**Background**
A builder of press-brake bending cells wants the handling side: a six-axis robot arm on a floor track, with its gripper, two pallets, and stations where steel blanks are parted and squared. Today two people carry each blank. The cell stands with the press on one side of the track and the pallets on the other. Forty cells are needed a year.

**Goals**
- Carry 80 kg at the tool flange, gripper included.
- Handle oily steel blanks of 2,500 × 1,210 × 1.9 mm (45 kg), one at a time. Stacks may lie 5 mm per metre off level.
- Reach at least 2.2 m from the arm's upright axis to its wrist, on both sides of the track.
- Work over at least 3.5 m of track, at 1 m/s or more.
- Bring each blank to a known position before it goes to the press.
- Keep hold of a level blank if half of the gripper's holding supply fails.
- Stop the carriage at either end from full speed, even if switches and brake fail.
- Let the track's drive be replaced without taking the arm off.

**Constraints**
- The track, with all that runs along it below the arm, fits a floor strip of 7.5 × 1.5 m.
- The whole weighs no more than 4 t and is anchored to a workshop floor.
- Supply: 400 V three-phase, 12 kW, and compressed air at 6 bar. The control cabinet is separate.
- Tool flange to ISO 9409-1-125-6-M10.
- Indoors, two shifts a day, among oil and metal dust.
- The maker is a steel fabricator and machine shop. Its largest machining table takes a frame about 3 m long, and it can't grind gear teeth.

---

**What a stretched arm does to the track**

I start with the arm reaching sideways over a pallet. The load alone gives 80 × 9.81 × 2.46 m = 1.9 kN m about the track, and I estimate that the arm's own links bring the total to 5.6 kN m. On rails 830 mm apart that is 6.7 kN, taken off one rail and put on the other. Carriage and arm weigh about 1.3 t, so each rail carries only 6.4 kN at rest. One side wants to lift. Plain rollers on a flat track would let it, so I use size 45 profile rails, whose ball blocks hold in both directions. Four blocks stand 690 × 830 mm apart.

The bed is two 150 × 200 × 8 mm steel tubes with cross members. A concrete filling would damp it well, but the space between the beams, 640 mm wide and 186 mm deep over 6.5 m, would take 1.9 t. With the cell at about 3.1 t, that breaks the 4 t limit.

A 6.5 m bed doesn't fit a 3 m table either. Bolting on loose, pre-machined rail seats would leave their alignment to the fitter. I build three welded modules of 2,835, 2,205 and 1,470 mm, mill each one's rail faces after welding, and join them with bolts and dowels. The far rail lies against a milled shoulder. The near one is aligned by the carriage.

**Moving 1.3 t along it**

A ball screw is the tidy choice, but one of 40 mm diameter, 4 m long for the brief's 3.5 m of travel, whirls below 700 rpm, and 1 m/s at 40 mm lead needs 1,500. I take a module 4 rack and a 20-tooth pinion. A 3,000 rpm motor through 10:1 moves 251 mm per pinion turn, which allows 1.25 m/s. The 22 N m motor gives 22 × 10 × 0.8 / 0.04 m = 4.4 kN, and I rate the drive at 3.5 kN, or about 2.7 m/s².

The drive hangs under the deck. With the bracket's screws out it slides 103 mm sideways off the rack and lifts through a flush hatch. A shim of 2.8 mm, ground to suit, sets the backlash.

At each end a hydraulic absorber meets a polyurethane buffer. The moving mass brings ½ × 1,300 × 1.25² = 1.0 kJ, the drive's 6.5 kN peak over 75 mm adds 0.5 kJ, and the rotor brings the sum to about 1.6 kJ. The absorber takes 2 kJ.

**Where the arm's weight may sit**

The shoulder (J2) stands 400 mm out from the upright axis (J1). An 800 mm lower arm and a 1,260 mm forearm bring the wrist centre to 2,460 mm. Each kilogram at the wrist costs 9.81 × 2.06 = 20 N m at the shoulder. So base, turret and lower arm are ductile iron, while forearm, wrist body and hand are cast A356 aluminium. Iron is about 2.6 times as heavy as aluminium, and the shoulder has little torque to spare for that so far out. At forty a year all six are sand castings, milled on their seats.

Every arm joint has a bought cycloidal reducer, whose main bearings carry the link. At 80% efficiency the motors give:

- J1: 35 × 148 × 0.8 = 4,140 N m; the reducer is rated at 3,500.
- J2: 35 × 170 × 0.8 = 4,760 N m, against an estimated 4,750.
- J3: 22 × 145 × 0.8 = 2,550 N m, against an estimated 2,380.
- J4: 4 × 129 × 0.8 = 413 N m, and J5: 4 × 131 × 0.8 = 419 N m, against an estimated 367.
- J6: 4 × 81 × 0.8 = 259 N m, rated at 250.

The estimates for J2 and J3 put 80 kg on top of a 30 kg gripper. The brief counts the gripper in, which takes about 30 × 20 = 600 N m off J2.

For the wrist I weigh motors behind the elbow, with nested shafts and bevels, against motors in the wrist itself. The shafts would keep weight back, but they need accurate hardened bevel gears and fill the middle of the forearm, where the cables must pass. I put 1 kW motors at the joints. J5's lies across the wrist body and drives by toothed belt.

In the arm, only J1 and J4 need spur gears of our own. The small ones are hobbed and case-hardened. The 137-tooth J1 wheel would warp in hardening and couldn't be ground true afterwards, so it is hobbed in quenched and tempered 42CrMo4 and left at that.

I want J1 to reach all round, and a fixed stop would take some degrees off its whole turn. A pin under the turret pushes a sliding dog, which gives 40 mm each way before it meets a crush buffer.

**One oily sheet, not two**

Magnets would grip steel well, but through 1.9 mm they also pull at the next sheet. I use eleven vacuum cups of 90 mm. With an 80 mm opening and 60 kPa, each holds 302 N, together 3.3 kN against a blank of 441 N. Two ejectors feed separate circuits of five and six cups, crossed between the rows so that either holds the blank round its middle. The cups span 1,592 mm, so a stack 5 mm per metre off level differs by 8 mm. Spring plungers of 15 mm stroke take that up.

A burst air hose would stop both ejectors, and it mustn't drop the blank. So each ejector has a non-return valve, and each circuit a reservoir of 0.87 litre between the gripper's bars. At 16 kPa the eleven cups still hold twice the blank's weight. On the way there from 60 kPa a reservoir takes in 0.87 × 44 / 100 = 0.38 litre of air. If the controller sets the blank down within 10 s, each circuit may thus leak 2.3 litres a minute. The reservoirs have to be emptied anew for every blank, which lengthens each pick.

Three magnetic separators fan the sheets at the pallet's edge. Their magnets reach below the pallet's top, so the last sheet is fanned too. A probe on the gripper checks for a double sheet.

For squaring, driven pushers would need motors and sensors. A table topped with ball units, sloping 17° to a long fence and 5° to a short one, needs neither. Along the long fence the blank is pulled by 45 × 9.81 × sin 5° = 38 N, against an estimated 11 N of rolling drag.

**Eleven lines that follow the carriage**

Motor cables, encoder and signal lines, earth and air run in a rolling chain of 125 mm radius beside the bed, each in its own compartment. From a junction box under the deck, and for the encoders from a small board beside the base, the arm's lines climb through the hollow middle of J1, pass J2 in a free loop, cross J3 on its axis and go through J4's tube. They are gripped on both sides of each of these joints, so no plug is pulled. Wipers on the blocks and an automatic oiler deal with the dust.

**Building it up**

The modules are joined, levelled on hollow screws and anchored through them. Rails, rack and stops follow. The ball blocks run on from the right end, the chain is laid in, and the deck is lowered and screwed onto its blocks. The drive goes in through its hatch. Turret, J1 gearing and base are put together first and bolted to the deck as one unit, and the arm grows from there. The harness is drawn in before the wrist closes. Gripper, separators, table and pallets come last.

**Checked against the brief**

- 80 kg with gripper: not shown yet. With the hand hanging, J2 needs 4,750 − 600 = 4,150 of its 4,760 N m. Stretched out, the hand adds up to J5's 367, which leaves 5% on estimated masses. Before release the links have to be weighed and J2 and J3 worked out anew in that pose; J2 to be tested warm.
- Blanks one at a time: to be tested with oily stock. Stack off level: met, 8 of 15 mm.
- Reach: met, 2,460 mm, with ±180° at J1.
- Track: met, 3,905 mm between the outer switches, at 1.25 m/s.
- Known position: to be tested on the table.
- Half the holding supply lost: met for a level blank; five cups hold 1.5 kN, 3.4 times its weight. Both ejectors share one air hose, and how long the blank holds without air is to be tested. Non-return valves and reservoirs are there to hold it until it is set down. With them the gripper weighs 30 kg, which leaves 80 − 30 − 45 = 5 kg.
- Carriage stop: met by calculation, 1.6 of 2 kJ.
- Drive replaced with the arm on: met, with the arm turned clear of the hatch; the drive's 534 × 179 mm pass an opening of 546 × 194.
- Floor strip: met, 6.75 × 1.32 m.
- Mass: met on the estimate of 3.1 t; to be weighed.
- 400 V and 6 bar: met. 12 kW: to be tested. The motors' ratings add up to 21 kW, so they mustn't all work hard at once. The controller, which isn't in the model, has to cap what their drives draw together at 11.5 kW, which leaves 0.5 for the 24 V supply and may lengthen the cycle.
- Tool flange: met, six M10 on a 125 mm circle, with an 80 mm pilot and a 10 mm dowel hole.
- Two shifts a day among oil and metal dust: to be tested; the lives of rail blocks, reducers and our own gears are still to be calculated.

The J1 buffer takes 36 kN × 110 mm = 3.96 kJ against an estimated 3.9, so it has almost no margin and is changed after a crash. The need to stop a loaded arm with the drive still pushing is missed: its 8,000 N m peak, 418 mm out at the pin, adds 19 kN × 110 mm = 2.1 kJ. On a much longer stroke the circling pin would slip off the straight-running dog, so the buffer must give way to a thicker one that takes well over 6.0 kJ in the same 110 mm. It then pushes with well over 6.0 / 0.11 = 55 kN. For that force I still have to work out the pin's seat, which has only 29 mm of iron under the J2 reducer, the dog and the fork, and what the harder jerk does to the bearings of the arm's reducers.

Some weak spots stay open. J4, J5 and J6 have no hard stops, and some poses that combine several axes are kept out only by the controller. I must settle what an overrun would do there, and add stops where it would tear the harness or endanger anyone. The thickest cables bend at 8.9 diameters in the chain, which their maker must confirm for this duty. The table's 6.35 mm top sags about 2 mm by estimate; if blanks stall in the dip, it needs a further bearer.

The model that follows still has the weak J1 buffer, and I won't release it until that is put right.

design.py (build123d, millimetres) builds the pieces and their assembly, and ends with product, the parts list, where each made piece names the folder of its shop programs. Its other words: bodies: what moves as one, the first standing still; joins: how the copies of a body hold; joints: a tree, each at 0 in the pose drawn; stops: copies that meet at the end of a range; couples: gears, screws, belts and cables; followers: pushed along until they touch; springs: their two ends; cables: drawn only; order: each copy with the way it comes from, and how far; show: about six seconds of the product at work; stands: false if it is held, hung or bolted down; mounted: what a wall, door or bench holds; pushed: stays until it is moved on; yearly: how many are made in a year; spec: the ratings, loads, sizes and flows of such a product; drives: what moves each axis; tools: tool points with their payload; unit: two parts of one bought reducer or screw. Part 1 of 7:

FILE: design.py
"""Press-brake tending cell: a six-axis arm on a floor track, with vacuum gripper, pallets, sheet separators and squaring table."""
import math
from bisect import bisect
from collections import namedtuple
from functools import cache
from itertools import accumulate, pairwise
from types import SimpleNamespace as Sizes

from build123d import *


SHOULDER_OUT, SHOULDER_UP = 400, 175  # J2 from the J1 axis and from the turret's underside
TURRET_UP = 125  # turret's underside above the deck
LOWER_ARM, FOREARM, HAND_L = 800, 1260, 220
SWING, RISE, DIP, GRIPPER_YAW = -49.2, 34, 21, -2  # turret; lower arm above and forearm below level; gripper against the track
TRAVEL = (-3055, 1310)
LOWEST, REARMOST, FOLD = 12, 155, (-70, 151)  # where the buffers are met: lower arm below level, and swung up and back from level; forearm against the lower arm's line

# ---- Screws: pitch, clearance hole, head, key
PITCH = {3: 0.5, 4: 0.7, 5: 0.8, 6: 1, 8: 1.25, 10: 1.5, 12: 1.75, 16: 2, 20: 2.5}
TAP_DRILL = {3: 2.5, 4: 3.3, 5: 4.2, 6: 5, 8: 6.8, 10: 8.5, 12: 10.2, 16: 14, 20: 17.5}
CLEAR = {3: 3.4, 4: 4.5, 5: 5.5, 6: 6.6, 8: 9, 10: 11, 12: 13.5, 16: 17.5, 20: 22}
HEAD = {3: 5.5, 4: 7, 5: 8.5, 6: 10, 8: 13, 10: 16, 12: 18, 16: 24, 20: 30}
KEY = {3: 2.5, 4: 3, 5: 4, 6: 5, 8: 6, 10: 8, 12: 10, 16: 14, 20: 17}
Washer = namedtuple("Washer", "bore d t")
WASHER = {6: Washer(6.4, 12, 1.6), 8: Washer(8.4, 16, 1.6), 12: Washer(13, 24, 2.5), 16: Washer(17, 30, 3)}
END_WASHER = {6: Washer(6.6, 25, 4), 8: Washer(9, 45, 6)}  # countersunk, on a shaft's end
DOWEL_L = {6: 16, 8: 20, 10: 24, 12: 28}
DIAMOND = Sizes(under=0.08, land=0.25, neck=0.5, s6=0.03)  # a diamond pin: its head off its hole, its lands in diameters, how far the head sinks into the piece that holds the pin, its shank over an H7 hole
MARK = Sizes(d=4, deep=2, inset=12)  # zero marks of the joints
Thread = namedtuple("Thread", "d pitch drill")
G18, G14, M10_FINE, M16_FINE, M24, M27_FINE = Thread(9.73, 0.907, 8.8), Thread(13.16, 1.337, 11.8), Thread(10, 1, 9), Thread(16, 1.5, 14.5), Thread(24, 3, 21), Thread(27, 2, 25)
SLIP = 0.04  # off a ground pilot's diameter
TIGHT = 0.03  # off a reamed hole in which the fit alone holds a pin (P7)
LEAD_IN = 1
DRAFT = 1.5
STOCK = 2.5  # on cast faces that are machined
BLEND = 3  # in the inside corners of castings
SPOT = 1.5  # depth of a spot face

# ---- Servo motors with brake and absolute encoder; z = 0 is the flange face, the shaft points to -z
Servo = namedtuple("Servo", "frame corner flange pilot pcd screw shaft shaft_l key key_up end_screw body cap cap_l")
LARGE = Servo(180, 233, 20, 114.3, 200, 12, 35, 79, 10, 3, 8, 375, 132, 60)  # 5.5 kW, 35 N m
MIDDLE = Servo(130, 168, 12, 110, 145, 8, 24, 55, 8, 3, 8, 245, 108, 62)  # 3.5 kW, 22 N m
SMALL = Servo(80, 104, 10, 70, 90, 5, 19, 35, 6, 2.5, 6, 150, 70, 25)  # 1 kW, 4 N m
MIDDLE_IRON = Sizes(room=120, gap=80, stator=(27, 169), shield=182)  # the middle motor's stator fills its frame, and gives 22 N m at 16 kPa in the air gap
SMALL_IRON = Sizes(room=72, gap=46, stator=(20, 97), shield=106)  # the small motor's stator fills its frame too
SHAFT_STEP = 5  # from a motor's flange face to the shoulder of its shaft
SHAFT_PLAY = 0.05  # off the radius of a motor's journals and of the J5 input shaft
SHAFT_SEAL = Sizes(over=12, width=5)  # lip seals on those shafts, so much larger than the shaft

# ---- Cycloidal reducers; z = 0 is the output face, the input lies toward +z
Reducer = namedtuple("Reducer", "flange_d pilot out length nose flange_at flange_t sink pcd count screw out_pcd out_count out_screw out_deep dowel bore ratio")
R1 = Reducer(440, 380, 320, 125, 8, 25, 30, 0, 412, 12, 12, 236, 12, 16, 28, 12, 132, 35.6)
R2 = Reducer(325, 284, 250, 137, 10, 30, 25, 0, 304, 16, 12, 190, 12, 16, 32, 12, 50, 170)  # compact series, size 500: 4900 N m, 57 kg
R3 = Reducer(260, 222, 190, 125, 8, 20, 22, 0, 241, 12, 10, 145, 10, 12, 25, 10, 40, 145)  # compact series, long discs: 2550 N m, 34 kg
R4 = Reducer(205, 170, 140, 74, 7, 7, 52, 9, 188, 8, 8, 105, 8, 10, 18, 8, 55, 36.6)
R5 = Reducer(159, 136, 112, 65, 10, 10, 18, 7, 147, 8, 6, 76, 8, 8, 18, 8, 26, 105)
R6 = Reducer(136, 113, 96, 70, 4, 4, 20, 6, 124, 8, 5, 62, 8, 8, 14, 6, 34, 81)
REAR_STEP = 7  # a case's rear end is so much under its pilot
PORTS = Sizes(j2=224, j5=90, j6=60, plug_l=8, drain_l=10)  # grease ports: their circles on the rear plates of J2 and J5, their place along J6
LOBES = 39

# ---- Spur gears
Gear = namedtuple("Gear", "module teeth width")
TRACK_PINION, J1_PINION, J1_WHEEL, J4_PINION, J4_WHEEL = Gear(4, 20, 38), Gear(2.5, 33, 34), Gear(2.5, 137, 30), Gear(1.5, 23, 16), Gear(1.5, 81, 14)
BACKLASH = 0.06  # of the module, off each gear's teeth

# ---- Bed
BED = Sizes(mid=-1010, length=6510, gauge=830, modules=(27, 21, 14))  # in rail pitches; three bolted modules, each of which the router's table takes
BEAM = Sizes(w=150, h=200, wall=8, r=12, y=395, z=36)
JOINT = Sizes(bolts=584, bolt_z=(66, 128, 190), dowels=470, dowel=12, window=(400, 100), beam_window=(100, 150))  # the plates between the modules
SEAT = Sizes(w=100, h=25, stock=30, ledge=30, ledge_h=5, end_pitch=60, gap=0.5)  # milled after welding
GUARD = Sizes(t=4, z=(215, 300))
RAIL = Sizes(w=45, h=38, waist=33, pitch=105, sink=17, head=20, strip=(30, 0.5))  # profile rail size 45
BLOCK = Sizes(w=86, h=70, gap=9.5, length=139, body=97, holes=60, deep=17, x=345)
RACK = Sizes(w=39, h=39, teeth=80, count=6, holes=8, hole_up=12, sink=9)  # module 4
CROSS = Sizes(w=120, h=80, wall=6, r=9, top=222)
SHEET_T, PAD_T, PLATE_T, THICK_T, HEAVY_T = 3.04, 6.35, 9.53, 15.88, 25.4  # stock plate
DECK_T = 24  # faced from the heavy plate after welding
STATIONS = (-4130, -3105, -2080, -1055, -30, 1180, 2000)  # blue pads, each on a cross member
PAD = Sizes(length=140, near=(-235, -125), far=(100, 250), screw=44, notch=(12, 28))
WINDOW = Sizes(after=340, size=106, y=165, bar_before=88, bar=(20, 10), last_bar=2175)
LEDGE = Sizes(length=200, w=25, h=15, gap=90)  # carry the floor sheets along the beams
JOINT_STRIP = Sizes(x=830, w=90, y=(-180, 225))
END_LID = Sizes(x=-4175, y=-55)
SLEEPER = Sizes(w=120, h=20, y=(-590, 470), feet=570, plate=100, room=70)
LEVELLER = Sizes(length=50, flats=41, head=15, nut=13.5, anchor=16, bore=18.5, rod=105)  # hollow screw with the anchor on its axis
END_SLEEPER = Sizes(w=60, x=(-4130, 2060), y=(-653, 520), jack=25, plate=50)
END_PLATE = Sizes(y=(-560, 490), z=(10, 335), cable=(-515, 85), cable_d=66, switch=(-200, 245), switch_d=25, squeeze=2.5, lead=5, lead_pitch=7)
TROUGH = Sizes(w=135, h=100, wall=4, end=2090)
STRIP = Sizes(length=790, h=75, t=5, first=-3810, pitch=912, count=7, z=62)
CONDUIT = Sizes(d=35, wall=2, length=1630, z=195, x=(-2405, 1230))
STOP = Sizes(w=130, t=55, h=88, block=80, holes=90, hole_out=35, inserts=40, insert_up=50, backing=10, y=(-15, 205), stagger=80, member=(150, 40), members=(-3980, 2165), dowel=16, room=2)
SWITCH = Sizes(w=40, h=36, foot=70, foot_t=6, holes=56, plate=(76, 70), y=-285, home=-2500, cam=(-740, -400), cam_t=10, cam_h=125, early=230)
INLET = Sizes(depth=180, w=360, h=230, y=-80, z=40, wall=3, r=30, lug=30, lug_t=6, earth=(20, 150), rim=7, gasket=2, gap=1.6)
LUG = Sizes(t=1.5, reach=22, up=3.5)  # ring terminal M6
GLAND = Sizes(out=12)  # the frames through which cables enter a box
LINKS = Sizes(y=-553, w=92, h=44, radius=125, wall=4, side=1, play=0.5, web=2, shelf=1.5, spare=60, end=60, moving=-420, lug=16, screws=30)  # the rolling cable chain in the trough

# ---- Carriage
DECK = Sizes(x=770, near=-614, far=495, notch=-525, shelf=(-460, 330), shelf_y=-800, bore=110, plug=(-120, -640))
RIM = Sizes(t=10, h=45, skirt=105, thick=12, skirt_from=-320)
RIB = Sizes(w=60, h=50)  # under the base's edge, from block to block
PAD_H, PAD_STOCK = 55, 3  # between runner block and deck, and what is faced off it after welding
STRIKER = Sizes(x=684, t=30, h=140, y=(-100, 280), nose=(100, 70))
ABSORBER = Sizes(d=45, length=246, stroke=75, flange=60, flange_t=12, screws=44, head=(50, 14), rod=14, y=15, z=280)
HANGER = Sizes(t=10, below=20)  # tows the cable chain
DRIVE = Sizes(x=460, y=296, t=25, w=150, below=62, screws=60, shim=2.8, tab=30)
HATCH = Sizes(x=(380, 574), y=(-276, 270), sight=(328, 360), ledge=20, far=372, draw=103, r=12, play=0.5, screws=4)  # flush over the drive
GEARBOX = Sizes(frame=120, body=112, pilot=90, pcd=130, length=153, shaft=32, shaft_l=66, shoulder=30, key=10, key_up=3, end_screw=8, ratio=10)  # planetary
CHAIN = Sizes(x=-975, z=356, radius=150, h=64, y=(-770, -570), wall=6, cheek=12, step=1.5, leave=58, tail=275, lip=60, end=(-712, -620), end_z=328, holes=150)  # passes outside the left end plate
BRACKET = Sizes(t=12.7, arm=(-690, -630), spine=(-740, -310), spine_y=(-545, -485), tab=(-425, -360), tab_y=-458, tip=-785, screw_y=-503)
JUNCTION = Sizes(x=-130, y=-690, length=300, w=150, h=90, wall=3, lug=22, lug_t=5, earth=(90, -540), exits=362, exit_pitch=16, entry=90)
OILER = Sizes(at=(266, 334), length=60, w=84, h=55, holes=66, drip=(286, 345))
DUCT = Sizes(x=-90, y=-315, length=330, size=100, foot=30, sockets=(-115, -30, 75), socket=(44, 76, 14), socket_holes=62, socket_d=30)
BOARD = Sizes(length=130, w=64, t=1.6, holes=(120, 54), hole=3.2, up=10, x=-170, socket_pitch=13, socket_y=8, trunk_y=20)
CELL_HOLDER = Sizes(at=(12, -17), pegs=((2.75, 6), (49.2, -6)), peg=2.6)  # for an AA cell
FORK = Sizes(r=414, length=520, w=60, h=100, floor=30, cheek=40, axis=72, screws=320, dowels=120)  # J1's stop on the deck
DOG = Sizes(length=50, top=122, bar=35, play=0.3, lift=1)  # slides in that fork, so that the axis has a whole turn
CRUSH = Sizes(d=50, length=155)  # buffer on either side of that dog

# ---- Arm
BASE = Sizes(r=345, flat=262, flange=30, cone=(288, 256), top=118, well=228, floor=76, seat=70, under=232, ceiling=42, bolts=624, dowels=640, tunnel=110)
TUBE = Sizes(d=110, bore=100, pilot=112, pilot_l=46, groove=(36, 40), root=107.4, cord=3, flange=152, flange_t=8, pcd=134, top=408)  # J1 cable tube
TURRET = Sizes(r=226, bulge=(-110, -25, 172), top=285, round=22, blend=30, wall=18, roof=258, motor=(-90, -192.5), pad=310, lobe=100, lobe_z=55, lobe_draft=12, boss=172, boss_y=(70, 185), horn=(222, 152), bearing=165, bearing_z=249, plug=(45, 140))
SUMP = Sizes(floor=45, drain=53, level=101)  # heights of the oil bath's floor and of the ports in the turret's back
OUTLET = Sizes(r=138, d=8, z=56, mouth=25, plug=252)  # drains the J1 reducer from its lowest face, through its output and the base
BUFFER = Sizes(d=40, h=40, stud=23)  # of J2
J2_STOP = Sizes(x=(177, 215), y=(190, 226), root=(140, 120, 180), up=5, down=60, draft=10, lug=55)  # forward stop: a finger on the turret's boss and a lug on the lower arm, from J2
J3_STOP = Sizes(d=32, h=20, stud=18, r=(160, 200), y=(170, 204), face=50, front=150, root=135)  # a lug with two buffers on the lower arm, between two shoulders of the forearm
RELIEF = 4.5  # a side, between a reducer's rear end and the cored bore round it
STOP_PIN = Sizes(y=120, d=25, m6=0.01, length=50, out=24)  # under the J2 boss
CLAMP = Sizes(length=25, w=74, h=55, bore=48, screws=60, turret=165, boss=4)  # grips the harness on the turret and inside the lower arm
TWIN = Sizes(length=24, w=46, h=26, pitch=26, places=((-200, -25, 180), (130, -110, -40)))  # grip the leads of the J1 and J2 motors on the turret: x, y and way
GRIP = Sizes(length=24, over=1.03, tight=0.5, pitch=9.5, tube_pitch=14, tube_z=62, port=(10, 12), elbow=17, hand=8)  # split rubber plugs with a tight hole for each line
WHEEL1 = Sizes(z=86, web=15, rim=300, hub=130, flange=184, pcd=160, count=6)
PINION1 = Sizes(hub=60, shank=68, keyed=100, hollow=46, relief=(59.4, 3))  # reaches down into the oil bath
STEADY = Sizes(d=95, bore=95.02, w=18, z=222, seat=(218, 246), boss=136)  # the ball bearing that carries that pinion
LOWER = Sizes(inner=232, outer=325, hub=175, elbow=152, recess=8, web=265, pocket=250, wall=11, windows=(305, 520), window=(140, 80), trim=3, bore=234, hold=(610, 90), cover=316, cover_pcd=290, dog=(200, 250), dog_z=(-225, -100), dog_y=(140, 365))
LOWER_ROWS = [(60, 148), (170, 136), (300, 116), (480, 104), (640, 116), (750, 130)]
J3_PLATE = Sizes(d=296, t=18, sleeve=232, sleeve_l=22, pcd=268, count=8, ring=176, ring_t=10, ring_pilot=124, pilot_l=4, plugs=190)
ELBOW = Sizes(r=150, face=228, floor=196, output=190, web=165, well=266, seat=22, seat_r=102, mouth=86, cover=200, cover_pcd=187, port=(28, 100), port_z=134, port_d=64, grommet=54)
FOREARM_ROWS = [(15, 38, 212, -140, 140, 3.4, 0), (90, 0, 219, -136, 136, 3.4, 0), (200, -30, 184, -112, 114, 3.2, 0), (360, -24, 128, -88, 92, 3.2, 0), (480, -22, 108, -96, 86, 3.2, 0),
                (545, -64, 109, -130, 96, 3.8, 0), (605, -112, 115, -144, 106, 4.5, 0), (665, -120, 120, -145, 110, 5, 0), (783, -120, 120, -145, 110, 5, 0)]
FORE = Sizes(wall=12, flange=30, mouth=(108, 50, -127))
CASE4 = Sizes(back=783, front=850, wall=20, half=119, top=108, bottom=-143, r=52, screws=(86, 78, -110), dowel=(100, -20), seal=55, seal_t=8, pinion_room=43, pinion_deep=49, grip=24, wheel_room=130, plugs=814, plug_deep=46)
WHEEL4 = Sizes(x=825, hub=48, flange=72, pcd=61, count=6, tube=40, tube_bore=34, tube_end=775)
PINION4 = Sizes(hub=30, length=38)
RING = Sizes(d=205, output=-351, recess=4, face=-330, spigot=132, spigot_l=5, bore=36, pcd=186, flange=14, angles=(55, 105, 155, 205, 255, 305))
WRIST_ROWS = [(-324, -81, 81, -81, 81, 2, 0), (-280, -80, 80, -79, 79, 2.2, 0), (-215, -80, 104, -70, 70, 3.2, 0), (-126, -77, 104, -56, 56, 4.5, 0)]  # the tube runs into the side arm all round the motor's mouth
SIDE_ARM = Sizes(inner=76, output=68, seat=126, cover=188, r=98, rear=-217, rear_z=45, rear_r=35, well=162, mouth=(92, 88), wall=9, edge=9, screws=((58, 66), (-75, 81), (-222, 68)), port=-262, port_d=30)
BELT = Sizes(pitch=5, teeth=100, w=15, small=24, large=30, centres=182.4, hub_y=136.5)  # HTD 5M
J5_PLATE = Sizes(length=96, h=127, r=26, holes=(36, 108), slot=8)
HAND_ROWS = [(-104, -67, 67, -61, 61, 4.5, 0), (-55, -69, 69, -66, 66, 4.5, 0), (40, -69, 69, -68, 68, 4, 0), (110, -67, 67, -67, 67, 2.2, 0), (152, -66, 66, -66, 66, 2, 0)]
HAND = Sizes(d=136, end=166, band=26, pad=126, pad_y=72, web=50, seat=17, roof=-88, mouth=94, cover=120, cover_pcd=107, plug=105, plug_seat=42, grommet=36)
COUPLING = Sizes(length=20, w=90, foot=6, body=56, h=22, ports=32, port_up=12)  # for the gripper's hose and lead
FLANGE = Sizes(d=160, t=30, recess=3, pcd=125, pilot=80, pilot_deep=8, heads=9, dowel=10)  # ISO 9409-1-125-6-M10

# ---- Gripper
ADAPTER = Sizes(h=130, d=150, top=14, foot=16, neck=100, bore=50, spigot=6)
CENTRE_PLATE = Sizes(length=164, w=250, screws=120, dowel=8, dowels=80)
BAR = Sizes(length=1660, w=40, h=50, wall=6, r=2, y=105, cross=(-730, -380, -110, 110, 380, 730), cross_h=40, tees=(-655, -305, 305, 655), access=17)
HOLDER = Sizes(w=48, out=47, h=40, stem_at=25, screws=34, screw_up=11, drop=22, pitch=398, per_row=5)
STEM = Sizes(d=20, foot=14, stroke=15, sleeve=55, head=(18, 8), flats=11, bore=6, socket=16, spring=15.6, wire=1.2)  # spring plunger
PROBE = Sizes(d=36, lead=40)  # measures the thickness of what hangs on the cups
SONAR = Sizes(length=100, up=-10)  # measures the way to the stack
CUP = Sizes(d=90, h=56, neck=36, hex=17, hex_h=7)
COIL = Sizes(r=74, top=-34, bottom=-96, points=14, turn=1210, end=60, held=3)  # hose and lead round the adapter's neck
EJECTOR = Sizes(length=120, w=30, h=34, holes=96, drop=7)
RESERVOIR = Sizes(x=555, length=240, w=66, top=15, wall=2.5, foot=6, foot_h=20, holes=258, tab=18, drop=10)  # keeps a circuit's vacuum if the air fails

# ---- Separators
POST = Sizes(foot=200, tab=120, holes=156, sleeve=104, sleeve_h=70, d=88, wall=8, top=350)
COLLAR = Sizes(d=170, t=14, neck=80, neck_h=32, pivot=50, pivot_h=10, spigot_l=30, pcd=128, hole=12)
SWING_ARM = Sizes(reach=228, eye=96, w=62, wide=80, step=130, h=110, neck=14, sink=50, lock=45)
KNUCKLE = Sizes(d=88, h=90, lug=125, lug_w=44, plate=(14, 128), screws=108, sink=30)
MAGNET = Sizes(w=130, t=48, h=345, up=100, rod=16, rod_pitch=104, bridge=(24, 4), screws=64, studs=(-120, 0, 120), rivets=(64, 270), gap=1)
POSTS = ((0, 210, 80), (-90, -310, 176), (-90, -955, 172))  # on the loaded pallet: way of the magnet, its place along the edge, way of the arm

# ---- Squaring table
TABLE = Sizes(at=(2745, -925), yaw=-3, legs=(990, 1300), tube=50, wall=4, r=6, foot=160, foot_holes=116, brace_z=120, height=652, rise=17, fall=5, overhang=45)
TOP = Sizes(length=2080, t=PAD_T, cut=(330, 420), rim=(6, 50), bearer=(70, 50, 1600), bearer_wall=6, bearer_r=9, rim_screws=5, end_screws=4, fence=(16, 54), fence_screws=(9, 2), fence_in=4, long_fence=2010, short_fence=(250, 730), grid=(95, 100), first=92, ball=24, vent=26)
ROLLER = Sizes(d=19, w=12, bore=6, notch=24)  # track rollers in the foot of the long fence, on which the blank's edge runs down to the short one

# ---- Pallets
LOADED = Sizes(at=(1405, -1690), yaw=-1, length=2510, w=1215, slats=15, slat=(100, 65), runner=(70, 80), foot=(110, 15), ledge=0)
EMPTY = Sizes(at=(-1325, -1735), yaw=-2, length=1880, w=1120, slats=10, slat=(92, 68), runner=(85, 68), foot=(100, 80), ledge=45)
NAIL = Sizes(d=4.2, length=120, sunk=2, inward=10)  # driven from below
BLANK = Sizes(length=2500, w=1210, t=1.9, notch=48)

# ---- Lines
LINES = {"J5 power": 8, "J5 encoder": 6, "J6 power": 8, "J6 encoder": 6, "air": 8, "signals": 6, "J4 power": 8, "J4 encoder": 6, "J3 power": 10, "J3 encoder": 6, "J2 power": 12, "J2 encoder": 6,
         "J1 encoder": 6, "J1 power": 12}  # diameters in the arm, from the middle of the harness outward
TRUNKS = ({"J1": 15, "J3": 13, "earth": 5, "track": 13, "J2": 15}, {"J4": 10, "J5": 10, "encoders": 11, "24 V and signals": 11, "J6": 10, "supply air": 10})  # in the outer and the inner layer of the chain

# ---- Heights that follow
SEAT_Z = BEAM.z + BEAM.h
RAIL_Z = SEAT_Z + SEAT.h
FLOOR_Z = CROSS.top + SHEET_T
UNDER_DECK = RAIL_Z + BLOCK.h + PAD_H
DECK_Z = UNDER_DECK + DECK_T
RACK_Y = BED.gauge / 2 - SEAT.w / 2
RACK_Z = SEAT_Z + SEAT.ledge_h
PINION_Z = RACK_Z + RACK.h - TRACK_PINION.module + TRACK_PINION.module * TRACK_PINION.teeth / 2
BED_X = (BED.mid - BED.length / 2, BED.mid + BED.length / 2)
MODULES = list(pairwise(accumulate((count * RAIL.pitch for count in BED.modules), initial=BED_X[0])))
ABSORBER_SHUT = ABSORBER.flange_t + ABSORBER.head[1]  # from the striker to the face of the cap, at the end of the stroke
REACH = STRIKER.x + ABSORBER_SHUT + ABSORBER.stroke  # of the absorbers' heads, from J1
PALLET_Z = LOADED.slat[1] + LOADED.runner[1] + LOADED.foot[1]
J4_DROP = J4_WHEEL.module * (J4_WHEEL.teeth + J4_PINION.teeth) / 2
DOG_SLIDE = FORK.length / 2 - FORK.cheek - CRUSH.length - DOG.length / 2
PINION1_L = TURRET.pad - SHAFT_STEP - WHEEL1.z + (J1_PINION.width - J1_WHEEL.width) / 2

X, Y, Z = Vector(1, 0, 0), Vector(0, 1, 0), Vector(0, 0, 1)
UP = (Align.CENTER, Align.CENTER, Align.MIN)
DOWN = (Align.CENTER, Align.CENTER, Align.MAX)
CUT = Mode.SUBTRACT


# ---------------------------------------------------------------- Features
Holes = namedtuple("Holes", "kind spots along d depth tap thread pitch", defaults=(0, 0, 0))


def drilled(spots, along, d, depth):
    return Holes("drill", list(spots), along, d, depth)


def clearance(spots, along, m, wall):
    return drilled(spots, along, CLEAR[m], wall + 1)


def tapped(spots, along, m, grip):
    """Threads that run two pitches past a screw's tip, or past the wall."""
    size = m if isinstance(m, Thread) else Thread(m, PITCH[m], TAP_DRILL[m])
    thread = math.ceil(grip + 2 * size.pitch)
    return Holes("tap", list(spots), along, size.drill, thread + math.ceil(2 * size.pitch), size.d, thread, size.pitch)


def reamed(spots, along, d, depth, deeper=0, under=0):
    return Holes("ream", list(spots), along, d - 0.5 if d > 13 else d - 0.2, depth + deeper, d - under, depth)


def counterbored(spots, along, d, depth):
    return Holes("flat", list(spots), along, d, depth)


def countersunk(spots, along, m, wall):
    return Holes("sink", list(spots), along, CLEAR[m], wall + 1, 2.24 * m)


def zero_mark(spot, along):
    """A dimple, drilled from 1 mm off the surface; it lines up with its fellow on the next link."""
    return drilled([Vector(spot) - along], along, MARK.d, MARK.deep + 1)


def drill(*patterns):
    """Cuts each pattern of holes; a drilled hole ends in the drill's point."""
    for holes in (holes for holes in patterns if holes.spots):
        r, mouth = holes.d / 2, holes.tap / 2
        point = [(r, holes.depth), (0, holes.depth + (0 if holes.kind == "flat" else r / math.tan(math.radians(59))))]
        upper = {"tap": [(mouth, 0), (mouth, holes.thread), (r, holes.thread)], "sink": [(mouth, 0), (r, mouth - r)]}
        upper["ream"] = upper["tap"] if holes.thread < holes.depth else [(mouth, 0), (mouth, holes.depth)]
        with Locations(*(Plane(spot, z_dir=holes.along) for spot in holes.spots)):
            add(turned((0, 0), *upper.get(holes.kind, [(r, 0)]), *point), mode=CUT)


def threads(holes, male=False):
    return [{"male": male, "d": holes.tap, "pitch": holes.pitch, "from": tuple(Vector(spot)), "to": tuple(Vector(spot) + holes.along * holes.thread)} for spot in holes.spots]


def circle_of(plane, pcd, angles, z=0):
    """Points on a bolt circle: so many, evenly spaced from half a step off the x axis, or at the given angles."""
    angles = [360 * (k + 0.5) / angles for k in range(angles)] if isinstance(angles, int) else angles
    return [plane.from_local_coords((pcd / 2 * math.cos(math.radians(a)), pcd / 2 * math.sin(math.radians(a)), z)) for a in angles]


def grid(xs, ys, zs):
    return [Vector(x, y, z) for x in xs for y in ys for z in zs]


def pair(size, about=0):
    return about - size / 2, about + size / 2


def shifted(spots, by):
    return [Vector(spot) + by for spot in spots]


def seated(spots, along):
    """The places of screws whose shanks point along that way."""
    return [Location(Plane(spot, z_dir=-along)) for spot in spots]


def turn(profile, plane=Plane.XY, mode=Mode.ADD):
    """Revolves a profile of (radius, height) about the plane's normal."""
    with BuildSketch(Plane(plane.origin, plane.x_dir, -plane.y_dir)) as half:
        Polygon(*profile, align=None)
    revolve(half.sketch, Axis(plane.origin, plane.z_dir), mode=mode)


@cache
def turned(*profile):
    with BuildPart() as piece:
        turn(profile)
    return piece.part


def annulus(bore, d, z0, z1):
    return [(bore / 2, z0), (d / 2, z0), (d / 2, z1), (bore / 2, z1)]


def scatter(d):
    """Of a milled or turned diameter."""
    return round(0.05 + d / 2500, 2)


def bore_for(pilot):
    """Takes the ground pilot of a bought unit."""
    return pilot + scatter(pilot)


def pilot_for(bore):
    return bore - SLIP - scatter(bore)


def seat(d, z0, z1):
    """A bore from its mouth at z0 to z1, with a lead-in."""
    way = math.copysign(LEAD_IN, z1 - z0)
    return [(0, z0), (d / 2 + LEAD_IN, z0), (d / 2, z0 + way), (d / 2, z1), (0, z1)]


def eased(profile, size=0.5):
    """A turned profile with its outside corners chamfered."""
    points = [Vector(*p) for p in profile]
    sense = sum(a.cross(b).Z for a, b in zip(points, points[1:] + points[:1]))
    out = []
    for before, corner, after in zip(points[-1:] + points, points, points[1:] + points[:1]):
        a, b = (corner - before).normalized(), (after - corner).normalized()
        out += [corner - a * size, corner + b * size] if corner.X > 0 and a.cross(b).Z * sense > 0.99 * abs(sense) else [corner]
    return [(round(p.X, 3), round(p.Y, 3)) for p in out]


def block(xs, ys, zs, mode=Mode.ADD):
    with Locations((sum(xs) / 2, sum(ys) / 2, sum(zs) / 2)):
        Box(abs(xs[1] - xs[0]), abs(ys[1] - ys[0]), abs(zs[1] - zs[0]), mode=mode)


def hull(circles, plane=Plane.XY):
    """The outline of a band laid round circles (x, y, radius), given counter-clockwise."""
    circles = [(Vector(x, y), r) for x, y, r in circles]
    spans = list(zip(circles, circles[1:] + circles[:1]))
    normals = [math.atan2((q - p).Y, (q - p).X) - math.acos((r - s) / (q - p).length) for (p, r), (q, s) in spans]
    on = lambda centre, r, a: centre + Vector(math.cos(a), math.sin(a)) * r
    with BuildSketch(plane) as outline:
        with BuildLine():
            for ((p, r), (q, s)), come, go in zip(spans, normals[-1:] + normals, normals):
                ThreePointArc(on(p, r, come), on(p, r, come + (go - come) % math.tau / 2), on(p, r, go))
                Line(on(p, r, go), on(q, s, go))
        make_face()
    return outline.sketch


def corners(xs, ys, r):
    return [(xs[1] - r, ys[0] + r, r), (xs[1] - r, ys[1] - r, r), (xs[0] + r, ys[1] - r, r), (xs[0] + r, ys[0] + r, r)]


def drafted(outline, up, down, under=DRAFT, mode=Mode.ADD):
    """Extrudes an outline both ways from the parting, with draft."""
    extrude(outline, up, taper=DRAFT, mode=mode)
    extrude(outline.faces()[0].__neg__(), down, taper=under, mode=mode)


def lean(height):
    return height * math.tan(math.radians(DRAFT))


def cut_teeth(gear):
    """Involute teeth of 20 degrees from z = 0 up, one of them on +x."""
    m, z = gear.module, gear.teeth
    pitch_r = m * z / 2
    base_r, tip_r, root_r = pitch_r * math.cos(math.radians(20)), pitch_r + 1.1 * m, pitch_r - 1.25 * m
    roll = lambda r: math.tan(a := math.acos(min(base_r / r, 1))) - a
    half = lambda r: (math.pi / 2 + BACKLASH) / z - roll(pitch_r) + roll(r)
    foot_r = max(base_r, pitch_r - (0.75 if z < 50 else 1) * m)
    at = lambda r, a: (r * math.cos(a), r * math.sin(a))
    root = 0.2 * m / root_r
    with BuildPart(mode=Mode.PRIVATE) as gap:
        with BuildSketch():
            with BuildLine():
                Line(at(root_r, -root), at(root_r, root))
                for side in (-1, 1):
                    ThreePointArc(at(root_r, side * root), at(root_r + 0.15 * m, side * 2.2 * root), at(foot_r, side * half(foot_r)))  # the fillet that the hob leaves
                    ThreePointArc(*(at(r, side * half(r)) for r in (foot_r, (foot_r + tip_r) / 2, tip_r)))
                Line(at(tip_r, -half(tip_r)), at(tip_r, half(tip_r)))
            make_face()
        extrude(amount=gear.width)
    with PolarLocations(0, z, 180 / z):
        add(gap.part, mode=CUT)


def tip_d(gear):
    return gear.module * (gear.teeth + 2)


def keyway(shaft, zs):
    block((0, shaft.shaft / 2 + shaft.key_up + 0.3), pair(shaft.key), zs, CUT)


def shaft_key(shaft, zs):
    block((shaft.shaft / 2 - 3, shaft.shaft / 2 + shaft.key_up), pair(shaft.key - SLIP), zs)


Bar = namedtuple("Bar", "kind w h length wall r", defaults=(0, 0))


def sawn(bar, *patterns):
    """A length of stock along x, its middle at the origin; w lies along y. An angle has its corner on the axis."""
    w, h, wall = bar.w, bar.h, bar.wall
    with BuildPart() as piece:
        with BuildSketch(Plane.YZ):
            if bar.kind == "rect":
                Rectangle(w, h)
            elif bar.kind == "angle":
                Polygon((0, 0), (w, 0), (w, wall), (wall, wall), (wall, h), (0, h), align=None)
            elif bar.kind == "tube":
                Circle(w / 2)
                Circle(w / 2 - wall, mode=CUT)
            else:
                RectangleRounded(w, h, bar.r)
                RectangleRounded(w - 2 * wall, h - 2 * wall, bar.r - wall, mode=CUT) if bar.r > wall else Rectangle(w - 2 * wall, h - 2 * wall, mode=CUT)
        extrude(amount=bar.length / 2, both=True)
        drill(*patterns)
    return piece.part


def lathed(profile, *patterns):
    with BuildPart() as piece:
        turn(profile)
        drill(*patterns)
    return piece.part


def plate(length, w, t, r, *patterns):
    with BuildPart() as piece:
        with BuildSketch():
            RectangleRounded(length, w, r)
        extrude(amount=t)
        drill(*patterns)
    return piece.part


def vent(bar):
    """Lets the air out of a tube that is welded shut."""
    return drilled([(0, 0, -bar.h / 2)], Z, 5, bar.wall + 1)


def span(ends):
    return ends[1] - ends[0]


def middle(ends):
    return sum(ends) / 2

# ---------------------------------------------------------------- Lofted skins
def outline_at(x, y0, y1, z0, z1, n, mid, slope, side):
    """The outline across X at x: y0 to y1 wide at height mid, z0 to z1 high. n: 2 an ellipse, 3 full, 6 nearly square; (above, below) if they differ. Both halves lean in from mid by slope, the draft."""
    y, half, edges = (y0 + y1) / 2, (y1 - y0) / 2, []
    for high, power in zip((z1 - mid, z0 - mid), n if isinstance(n, tuple) else (n, n)):
        if abs(high) < 1e-6:
            edges.append(Edge.make_line((x, y1, mid), (x, y0, mid)))
            continue
        lean = min(slope * abs(high), 0.6 * half)
        turns = [k * math.pi / 400 for k in range(401)]
        rise = [abs(math.sin(t)) ** (2 / power) if 0 < k < 400 else 0 for k, t in enumerate(turns)]
        fine = [Vector(x, y + (half - lean * r) * math.copysign(abs(math.cos(t)) ** (2 / power), math.cos(t)), mid + high * r) for t, r in zip(turns, rise)]
        run = [0, *accumulate((b - a).length for a, b in zip(fine, fine[1:]))]
        spots = [(bisect(run, s := run[-1] * k / 12) - 1, s) for k in range(1, 12)]
        points = [fine[0], *(fine[i] + (fine[i + 1] - fine[i]) * ((s - run[i]) / (run[i + 1] - run[i])) for i, s in spots), fine[-1]]
        ways = [Vector(0, -lean, way * high).normalized() * (run[-1] / 12) for way in (1, -1)]
        edges.append(Edge.make_spline(points, ways, parameters=list(range(13)), scale=False))
    return Wire([edges[side < 0], Edge.make_line((x, y0, mid), (x, y1, mid))] if side else edges)


def rounded(s, depth, how):
    """Rows that close the end s over depth: a "dome", a barrel about "y" or "z" (which narrows at its tip, for draft), or "flat" with an edge of that radius."""
    x, y0, y1, z0, z1, n, mid = s
    y, out = (y0 + y1) / 2, []
    for f in (0.12, 0.2, 0.3, 0.4, 0.5, 0.6, 0.7, 0.8, 0.87, 0.93, 0.97, 0.99, 1):
        fy, fz = {"dome": (f, f), "y": (1, f), "z": (f, 1 - (1 - f) ** 4 * 1.3), "flat": (1, 1)}[how]
        edge = abs(depth) * (1 - f) * (how == "flat")
        out.append((x + depth * (1 - math.sqrt(1 - f * f)), y + (y0 - y) * fy + edge, y + (y1 - y) * fy - edge, mid + (z0 - mid) * fz + edge, mid + (z1 - mid) * fz - edge, n, mid))
    return out


def even(rows):
    """Rows at even steps, on curves that pass through the given ones and never overshoot them: a loft through uneven sections bulges."""
    flat = [(*r[:5], *(r[5] if isinstance(r[5], tuple) else (r[5], r[5])), r[6]) for r in rows]
    steps = [math.hypot(b[0] - a[0], max(abs(v - u) for u, v in zip(a[1:5], b[1:5]))) for a, b in zip(flat, flat[1:])]
    rates = [[(v - u) / h for u, v in zip(a, b)] for a, b, h in zip(flat, flat[1:], steps)]
    slopes = [rates[0], *([2 * p * q / (p + q) if p * q > 0 else 0 for p, q in zip(a, b)] for a, b in zip(rates, rates[1:])), rates[-1]]
    out, count = [], min(max(round(sum(steps) / 15), 20), 40)
    for i in range(count):
        s, k = i * sum(steps) / (count - 1), 0
        while k < len(steps) - 1 and s > steps[k]:
            s, k = s - steps[k], k + 1
        t, h = s / steps[k], steps[k]
        r = [(1 + 2 * t) * (1 - t) ** 2 * a + t * (1 - t) ** 2 * h * p + t * t * (3 - 2 * t) * b + t * t * (t - 1) * h * q for a, b, p, q in zip(flat[k], flat[k + 1], slopes[k], slopes[k + 1])]
        out.append((*r[:5], (r[5], r[6]), r[7]))
    return out


def laid(rows, wall, start, end, past):
    rows = [(*r[:5], r[5] if len(r) > 5 else 2.5, r[6] if len(r) > 6 else (r[3] + r[4]) / 2) for r in rows]
    if wall:
        slope = lambda k, i: (rows[min(k + 1, len(rows) - 1)][i] - rows[max(k - 1, 0)][i]) / (rows[min(k + 1, len(rows) - 1)][0] - rows[max(k - 1, 0)][0])
        rows = [(r[0], *(r[i] + wall * math.hypot(1, slope(k, i)) * (1 if i % 2 else -1) for i in range(1, 5)), *r[5:]) for k, r in enumerate(rows)]
    for way, how in ((1, start), (-1, end)):
        first, rest = (rows[0], rows[1:]) if way > 0 else (rows[-1], rows[-2::-1])
        first = (first[0] + way * (wall if how else -past * bool(wall)), *first[1:])
        rows = ((rounded(first, way * max(how[0] - wall, 1), how[1]) if how else [first]) + rest)[::way]
    return even(rows)


def body(rows, wall=0.0, start=None, end=None, side=0, past=1.0, draft=1.5, at=Plane.XY):
    """A smooth solid along X through rows (x, y0, y1, z0, z1, n, mid); n and mid may be left off; mid = z0 (a flat bottom) is for solid bodies with square or dome ends only.
    start, end: (depth, "dome", "y", "z" or "flat") closes that end inside the first or last x, round or with an edge radius, and the next row lies further in than depth; None cuts it square and leaves it open.
    With wall: the room inside, which runs past an open end. side: 1 or -1 gives only what lies above or below mid; a room then reaches 1 past it, so that a half shell is the one less the other. at: where X, Y and Z lie."""
    rows = [(*r[:6], r[6] - side * bool(wall)) for r in laid(rows, wall, start, end, past)]
    near = [(rows[max(k - 1, 0)], rows[min(k + 1, len(rows) - 1)]) for k in range(len(rows))]
    steep = [min(math.hypot(1, max(abs(b[1] - a[1]), abs(b[2] - a[2])) / (b[0] - a[0])), 4) for a, b in near]
    return Solid.make_loft([at * outline_at(*r, math.tan(math.radians(draft)) * s, side) for r, s in zip(rows, steep)])


# ---------------------------------------------------------------- Standard parts
def hex_socket(key, top, deep):
    with BuildSketch(Plane.XY.offset(top)) as socket:
        RegularPolygon(key / 2, 6, major_radius=False)
    extrude(socket.sketch, -deep, mode=CUT)


def hexagon(flats, z0, z1):
    with BuildSketch(Plane.XY.offset(z0)) as outline:
        RegularPolygon(flats / 2, 6, major_radius=False)
    extrude(outline.sketch, z1 - z0)


def shank(m, length):
    return [(0, -length), (m / 2 - 0.4, -length), (m / 2, 0.4 - length)]


@cache
def make_cap_screw(m, length):
    with BuildPart() as screw:
        turn([*shank(m, length), (m / 2, 0), (HEAD[m] / 2, 0), (HEAD[m] / 2, 0.9 * m), (HEAD[m] / 2 - 0.1 * m, m), (0, m)])
        hex_socket(KEY[m], m, 0.55 * m)
    return screw.part


@cache
def make_button_screw(m, length):
    head, key = {3: (5.7, 2), 4: (7.6, 2.5), 5: (9.5, 3), 6: (10.5, 4), 8: (14, 5)}[m]
    with BuildPart() as screw:
        turn([*shank(m, length), (m / 2, 0), (head / 2, 0), (head / 2, 0.1 * m), (0.41 * head, 0.33 * m), (0.24 * head, 0.55 * m), (0, 0.55 * m)])
        hex_socket(key, 0.55 * m, 0.35 * m)
    return screw.part


@cache
def make_countersunk_screw(m, length):
    with BuildPart() as screw:
        turn([*shank(m, length), (m / 2, -0.62 * m), (1.12 * m, 0), (0, 0)])
        hex_socket(0.6 * m, 0, 0.4 * m)
    return screw.part


@cache
def make_set_screw(m, length):
    with BuildPart() as screw:
        turn([*shank(m, length), (m / 2, 0), (0, 0)])
        hex_socket(m / 2, 0, 0.4 * length)
    return screw.part


@cache
def make_hex_bolt(m, length):
    with BuildPart() as bolt:
        turn([*shank(m, length), (m / 2, 0), (0, 0)])
        hexagon(1.5 * m, 0, 0.625 * m)
    return bolt.part


@cache
def make_nut(m):
    with BuildPart() as nut:
        hexagon(1.5 * m, 0, 0.9 * m)
        Hole(m / 2)
    return nut.part


@cache
def make_washer(m):
    return lathed(annulus(WASHER[m].bore, WASHER[m].d, 0, WASHER[m].t))


@cache
def make_end_washer(m):
    washer = END_WASHER[m]
    return lathed(eased(annulus(0, washer.d, -washer.t, 0)), countersunk([Z * -washer.t], Z, m, washer.t))


@cache
def make_dowel(d, length):
    with BuildPart() as dowel:
        turn(eased(annulus(0, d, 0, length), d / 10))
    return dowel.part


def make_diamond_pin(d, out, over=0):
    """The fellow of a round dowel. Its head stands so far out, from z = 0, and is relieved along x, toward that dowel: the two holes may lie 0.15 too near or too far."""
    r, land = (d - DIAMOND.under) / 2, DIAMOND.land * d / 2
    crest = math.sqrt(r ** 2 - land ** 2)
    with BuildPart() as pin:
        add(make_dowel(d + over, DOWEL_L[d]))
        turn(annulus(2 * r, 2 * d, 0, out + DIAMOND.neck), mode=CUT)
        with BuildSketch():
            for side in (-1, 1):
                Polygon(*((side * x, side * y) for x, y in ((land, -crest), (land, -d), (d, 0), (land, d), (land, crest), (0.75 * r, 0))), align=None)
        extrude(amount=out + DIAMOND.neck, mode=CUT)
    return pin.part


@cache
def make_nail(d, length):
    with BuildPart() as nail:
        turn([(0, 0.3 * d - length), (d / 2, 1.9 * d - length), (d / 2, 0), (1.1 * d, 0), (1.1 * d, 0.3 * d), (0, 0.3 * d)])
    return nail.part


@cache
def make_bearing(bore, d, width):
    """A ball bearing, with a groove for its shields between the rings."""
    step = (d - bore) / 3
    with BuildPart() as bearing:
        turn(eased(annulus(bore, d, 0, width), min(0.5, step / 6)))
        for z in (0, 0.94 * width):
            turn(annulus(bore + step, d - step, z, z + 0.06 * width), mode=CUT)
    return bearing.part


@cache
def make_lip_seal(bore, d, width):
    rim = min(2, (d - bore) / 6)
    with BuildPart() as seal:
        turn([(bore / 2, 0.4 * width), (bore / 2 + rim / 2, 0), (d / 2, 0), (d / 2, width), (d / 2 - rim, width), (d / 2 - rim, rim), (bore / 2 + 1.5 * rim, rim), (bore / 2 + 1.5 * rim, 0.7 * width), (bore / 2, 0.7 * width)])
    return seal.part


def make_shaft_seal(d):
    return make_lip_seal(d - 2 * SHAFT_PLAY, d + SHAFT_SEAL.over, SHAFT_SEAL.width)


@cache
def make_screw_plug(size, head, head_t, length):
    with BuildPart() as plug:
        turn([*shank(size.d, length), (size.d / 2, 0), (head / 2, 0), (head / 2, head_t - 1), (head / 2 - 1, head_t), (0, head_t)])
        hex_socket(size.d / 2, head_t, head_t + 2)
    return plug.part


def make_sealing_cap(d, width):
    grip = 0.15  # the rubber coat on the steel cup is 0.3 over the bore, as on a shaft seal of this size (DIN 3760)
    return lathed([(0, 0), (d / 2 + grip, 0), (d / 2 + grip, width - 1), (d / 2 - 0.4, width), (d / 2 - 2, width), (d / 2 - 2, 2), (0, 2)])


def make_earth_lug():
    with BuildPart() as lug:
        Cylinder(6, LUG.t, align=UP)
        block((0, LUG.reach), pair(7), (0, LUG.t))
        block((LUG.reach / 2, LUG.reach), pair(7), (0, 2 * LUG.up))
        Hole(CLEAR[6] / 2)
    return lug.part


def stud(size, length):
    return [{"male": True, "d": size.d, "pitch": size.pitch, "from": (0, 0, 0), "to": (0, 0, -length)}]


@cache
def make_grommet(hole, bore, wall):
    with BuildPart() as grommet:
        turn([(bore / 2, -2), (hole / 2 + 2, -2), (hole / 2 + 2, 0), (hole / 2, 0), (hole / 2, wall), (hole / 2 + 4, wall), (hole / 2 + 2, wall + 4), (bore / 2, wall + 4)])
    return grommet.part


def make_switch_grommet():
    """Tight in the plate, and closed but for a tight hole for each lead."""
    with BuildPart() as grommet:
        add(make_grommet(END_PLATE.switch_d, 0, THICK_T))
        Cylinder((END_PLATE.switch_d + END_PLATE.squeeze) / 2, THICK_T, align=UP)
        with Locations(*grid(row(3, END_PLATE.lead_pitch), [0], [0])):
            Hole(END_PLATE.lead / 2)
    return grommet.part


def ring_of(r, angles):
    return [(r * math.cos(math.radians(a)), r * math.sin(math.radians(a))) for a in angles]


LANES = dict(zip(LINES, (*ring_of(1, range(0, 360, 60)), *ring_of(1.85, range(30, 360, 60)), *ring_of(2.65, (180, 240)))))  # in pitches, across the harness and up
PORT_LANES = dict(zip(("J6 power", "J6 encoder", "air", "signals"), ((u * GRIP.port[0] / 2, v * GRIP.port[1] / 2) for u in (1, -1) for v in (1, -1))))
HAND_LANES = {"J6 power": (0, 8.5), "J6 encoder": (0, -8.5)}


def innermost(count, pitch=GRIP.pitch, way=1):
    """Where so many of the harness's lines lie; way -1: seen from the other end."""
    return {name: (u * pitch, way * v * pitch) for name, (u, v) in list(LANES.items())[:count]}


def grip_holes(lanes):
    for name, spot in lanes.items():
        with Locations(spot):
            Hole((LINES[name] - GRIP.tight) / 2)


def make_cable_grip(bore, lanes, length=GRIP.length):
    """A rubber plug that is tight in its bore and on each line; its slits are left out."""
    with BuildPart() as grip:
        turn(eased(annulus(0, bore * GRIP.over, 0, length), 2 * LEAD_IN))
        grip_holes(lanes)
    return grip.part


def make_grip_grommet(hole, lanes, inside):
    """The same with lips, for a cover; it reaches so far inside."""
    with BuildPart() as grommet:
        add(make_grommet(hole, 0, SHEET_T))
        turn(annulus(0, hole * GRIP.over, -inside, SHEET_T))
        grip_holes(lanes)
    return grommet.part


# ---------------------------------------------------------------- Servo motors
MOTOR_SEAL = Plane((0, 0, SHAFT_SEAL.width - 3), X, -Z)  # flush with the pilot, open toward the gears

def motor_spots(motor, plane=Plane.XY, z=0):
    return circle_of(plane, motor.pcd, 4, z)


def motor_stack(motor):
    """Where the parts inside lie along the shaft."""
    b, journal = motor.body, 5 * round(motor.shaft / 5 + 1)
    iron = MIDDLE_IRON if motor is MIDDLE else SMALL_IRON if motor is SMALL else Sizes(room=0.8 * motor.frame, gap=0.5 * motor.frame, stator=(0.17 * b, 0.62 * b), shield=0.68 * b)
    return Sizes(**vars(iron), journal=journal, bearing=round(journal * 1.7), width=round(motor.shaft * 0.45), brake=(0.8 * b, 0.95 * b), encoder=(b, b + 0.6 * motor.cap_l), tail=round(motor.shaft * 0.6))


def motor_sockets(motor):
    """Mouth, way and diameter of the power socket and the encoder socket."""
    if motor is SMALL:
        return [(Vector(motor.frame / 2 + 5, y, 0.8 * motor.body), X, d) for y, d in ((8.5, 16), (-8.5, 12))]
    return [(Vector(0.8 * motor.frame, 0, 0.73 * motor.body), X, 0.27 * motor.frame), (Vector(0.64 * motor.frame, 0, motor.body + 0.35 * motor.cap_l), X, 0.18 * motor.frame)]


@cache
def make_motor_case(motor):
    s, top = motor_stack(motor), motor.body + motor.cap_l
    notch = motor.pcd / 8 ** 0.5 - HEAD[motor.screw] / 2 - 2.5
    with BuildPart() as case:
        with BuildSketch():
            Rectangle(motor.frame, motor.frame)
            Circle(motor.corner / 2, mode=Mode.INTERSECT)
        extrude(amount=motor.body)
        with BuildSketch(Plane.XY.offset(motor.flange)):
            with GridLocations(2 * notch + motor.frame, 2 * notch + motor.frame, 2, 2):
                RectangleRounded(motor.frame, motor.frame, HEAD[motor.screw] * 0.8)
        extrude(amount=motor.body, mode=CUT)
        with BuildSketch(Plane.XY.offset(motor.body)):
            RectangleRounded(motor.cap, motor.cap, motor.cap * (0.18 if motor is LARGE else 0.4))
        extrude(amount=motor.cap_l)
        chamfer(case.faces().sort_by(Axis.Z)[-1].edges(), motor.cap / 30)
        turn(annulus(0, motor.cap / 2, top - 1.5, top), mode=CUT)  # lid over the encoder's screw
        if motor is MIDDLE:
            with BuildSketch(Plane.XY.offset(top - 14)):  # bead round the encoder's cap
                RectangleRounded(motor.cap + 5, motor.cap + 5, 0.4 * motor.cap + 2.5)
            extrude(amount=7)
        for z in (1.6 * motor.flange, 0.9 * motor.body):  # seams between stator and end shields
            with BuildSketch(Plane.XY.offset(z)):
                Rectangle(motor.frame, motor.frame)
                Rectangle(motor.frame - 2, motor.frame - 2, mode=CUT)
            extrude(amount=1.5, mode=CUT)
        turn(eased(annulus(0, motor.pilot - SLIP, -3, 1)))
        for mouth, way, d in motor_sockets(motor):
            foot = [(0, -0.5 * d)] if motor is SMALL else [(0.42 * d, -0.5 * d), (0.42 * d, -0.7 * d), (0.7 * d, -0.7 * d), (0.7 * d, -1.6 * d), (0, -1.6 * d)]
            turn([(0, 0), (0.45 * d, 0), (d / 2, -2), (d / 2, -0.5 * d), *foot], Plane(mouth, z_dir=way))
        turn([(0, -3), (s.journal / 2 + 0.5, -3), (s.journal / 2 + 0.5, 3), (s.bearing / 2, 3), (s.bearing / 2, 3 + s.width), (s.room / 2, 5 + s.width), (s.room / 2, s.shield - 2), (s.bearing / 2, s.shield),
              (s.bearing / 2, s.shield + s.width), (0.48 * s.room, s.shield + s.width + 2), (0.48 * s.room, s.brake[1]), (0.35 * motor.cap, s.brake[1]), (0.35 * motor.cap, top - 6), (0, top - 6)], mode=CUT)
        turn(annulus(0, s.journal + SHAFT_SEAL.over, 0, SHAFT_SEAL.width), MOTOR_SEAL, CUT)
        drill(clearance(motor_spots(motor), Z, motor.screw, motor.flange))
    return case.part


def shaft_end_thread(motor):
    return tapped([(0, 0, -motor.shaft_l)], Z, motor.end_screw, 2.3 * motor.end_screw)


@cache
def make_motor_rotor(motor):
    s, play = motor_stack(motor), SHAFT_PLAY
    journal, collar = s.journal / 2 - play, s.journal / 2 + 3
    with BuildPart() as rotor:
        turn([(0, -motor.shaft_l), (motor.shaft / 2 - 1, -motor.shaft_l), ((motor.shaft - 0.02) / 2, 1 - motor.shaft_l), ((motor.shaft - 0.02) / 2, -SHAFT_STEP), (journal, -SHAFT_STEP), (journal, 3 + s.width + play), (collar, 3 + s.width + play),
              (collar, s.stator[0]), (s.gap / 2 - 0.7, s.stator[0]), (s.gap / 2 - 0.7, s.stator[1]), (collar, s.stator[1]), (collar, s.shield - play), (journal, s.shield - play), (journal, s.brake[1]), (s.tail / 2, s.brake[1]), (s.tail / 2, s.encoder[1] - 4), (0, s.encoder[1] - 4)])
        shaft_key(motor, (2 - motor.shaft_l, -9))
        drill(shaft_end_thread(motor))
    return rotor.part


@cache
def make_motor_stator(motor):
    s = motor_stack(motor)
    with BuildPart() as stator:
        turn(annulus(s.gap, s.room, *s.stator))
        turn(eased(annulus(1.12 * s.gap, 0.9 * s.room, s.stator[0] - 0.04 * motor.body, s.stator[1] + 0.04 * motor.body), 2))  # winding heads
    return stator.part


@cache
def make_motor_brake(motor):
    s = motor_stack(motor)
    with BuildPart() as brake:
        turn(annulus(s.journal + 0.2, 0.94 * s.room, *s.brake))
        turn(annulus(0.8 * s.room, s.room, s.brake[0] + 4, s.brake[0] + 7), mode=CUT)  # the friction disc between its plates
    return brake.part


@cache
def make_motor_encoder(motor):
    s = motor_stack(motor)
    with BuildPart() as encoder:
        turn(annulus(0, 0.7 * motor.cap, *s.encoder))
        turn(annulus(0, s.tail + 0.4, s.encoder[0], s.encoder[1] - 3), mode=CUT)
    return encoder.part


def make_motor_bearing(motor):
    s = motor_stack(motor)
    return make_bearing(s.journal, s.bearing, s.width)


def make_motor_seal(motor):
    return make_shaft_seal(motor_stack(motor).journal)


def motor_bearing_places(motor):
    return [Pos(0, 0, 3), Pos(0, 0, motor_stack(motor).shield)]


# ---------------------------------------------------------------- Cycloidal reducers
J5_INPUT_SEAL = Plane((0, 0, R5.length), X, -Z)  # flush with the rear plate; it keeps the grease off the belt


def seat_z(r):
    return r.flange_at + r.flange_t


def case_spots(r, plane=Plane.XY, z=None):
    return circle_of(plane, r.pcd, r.count, seat_z(r) if z is None else z)


def output_spots(r, plane=Plane.XY, z=0):
    return circle_of(plane, r.out_pcd, r.out_count, z)


def output_dowel(r, plane=Plane.XY, side=-1, deeper=0):
    """The hole for the dowel that clocks a link on the output: in the link, or on side 1 in the output."""
    return reamed(circle_of(plane, r.out_pcd, [0]), plane.z_dir * side, r.dowel, DOWEL_L[r.dowel] / 2 + 2, deeper)


def reducer_stack(r):
    """Where seal, main bearings and discs lie."""
    room, width, seal = round(r.out + (r.pilot - r.out) / 3), round(0.14 * r.length), round(0.08 * r.length)
    back = r.length - {R2: 27, R6: 16, R5: 8}.get(r, 2)
    front = r.nose + seal + 2
    return Sizes(room=room, journal=round(room - 0.14 * r.out), width=width, seal=seal, front=front, rear=back - width, back=back, pin=r.out / 90, discs=(front + width, back - width),
                 posts=(r.bore + room - 0.14 * r.out) / 2, post=(room - 0.14 * r.out - r.bore) / 4)


def back_threads(r):
    motor = {R2: LARGE, R6: SMALL}[r]
    return tapped(motor_spots(motor, z=r.length), -Z, motor.screw, motor.flange)


def grease_ports(r):
    """In the rear plate. J2 and J6 are filled through the middle of the output, and the old grease leaves here."""
    if r is R6:
        rear = (r.pilot - REAR_STEP) / 2
        return tapped([(0, rear + 0.5, PORTS.j6)], -Y, M10_FINE, PORTS.plug_l)._replace(depth=rear - r.bore / 2 + 2)
    spots = {R2: circle_of(Plane.XY, PORTS.j2, [270], r.length), R5: circle_of(Plane.XY, PORTS.j5, (90, 270), r.length)}.get(r, [])
    return tapped(spots, -Z, M10_FINE, PORTS.plug_l)._replace(depth=r.length - reducer_stack(r).back + 4)


@cache
def make_reducer_case(r):
    s, pilot, at = reducer_stack(r), r.pilot / 2 - SLIP / 2, seat_z(r)
    pilot_end = min(at + 0.2 * r.length, r.length - 2)
    nose = [(r.pilot / 2, r.nose), (r.pilot / 2, r.flange_at)] if r.nose < r.flange_at else []
    with BuildPart() as case:
        turn([(s.room / 2, r.nose), *nose, (r.flange_d / 2 - 1, r.flange_at), (r.flange_d / 2, r.flange_at + 1), (r.flange_d / 2, at), (pilot, at), (pilot, pilot_end - 1), (pilot - REAR_STEP / 2, pilot_end + 1),
              (pilot - REAR_STEP / 2, r.length), (s.room / 2, r.length)])
        turn(annulus(r.pilot - 3.2, r.pilot + 1, at + 4, at + 6.8), mode=CUT)  # O-ring groove
        with Locations((0, 0, s.discs[0])):
            with PolarLocations(s.room / 2, LOBES + 1):
                Cylinder(s.pin, s.discs[1] - s.discs[0], align=UP)  # ring pins
        if r in (R2, R5, R6):
            turn(annulus(r.bore, s.room + 1, s.back, r.length))
        if r is R5:
            turn(annulus(0, r.bore + SHAFT_SEAL.over, 0, SHAFT_SEAL.width), J5_INPUT_SEAL, CUT)
        if r in (R2, R6):
            turn(annulus(0, {R2: LARGE, R6: SMALL}[r].pilot, r.length - 4, r.length), mode=CUT)
            drill(back_threads(r))
        drill(clearance(case_spots(r, z=r.flange_at), Z, r.screw, r.flange_t - 5)._replace(kind="flat", depth=r.flange_t), grease_ports(r))
        if r.sink:
            drill(counterbored(case_spots(r, z=r.flange_at), Z, HEAD[r.screw] + 0.8, r.sink))
    return case.part


def output_threads(r):
    return Holes("tap", output_spots(r), Z, TAP_DRILL[r.out_screw], r.out_deep + 1, r.out_screw, r.out_deep, PITCH[r.out_screw])


@cache
def make_reducer_output(r):
    s, play = reducer_stack(r), 0.05
    with BuildPart() as carrier:
        turn([(0, 0), (r.out / 2 - 1, 0), ((r.out - SLIP) / 2, 1), ((r.out - SLIP) / 2, s.front - play), (s.journal / 2 - play, s.front - play), (s.journal / 2 - play, s.discs[0] + play), (0, s.discs[0] + play)])
        turn(annulus(0, s.journal - 2 * play, s.discs[1] - play, s.back - 0.5))
        with Locations((0, 0, s.discs[0])):
            with PolarLocations(s.posts / 2, 3):
                Cylinder(s.post / 2, s.discs[1] - s.discs[0], align=UP)
        if r in (R1, R4):
            turn(annulus(0, r.bore, s.front, r.length), mode=CUT)
        if r is R4:
            turn(annulus(0, r.bore + 6, s.front, s.front + 5), mode=CUT)  # holds the centre gear's collar
            turn(annulus(0, WHEEL4.tube, 1, FOREARM + RING.output - WHEEL4.tube_end))  # its cable tube
        Hole({R1: TUBE.pilot, R4: WHEEL4.tube_bore}.get(r, r.bore) / 2)
        drill(output_threads(r), output_dowel(r, side=1), drilled([Y * OUTLET.r] * (r is R1), Z, OUTLET.d, s.discs[0] + 1))
    return carrier.part
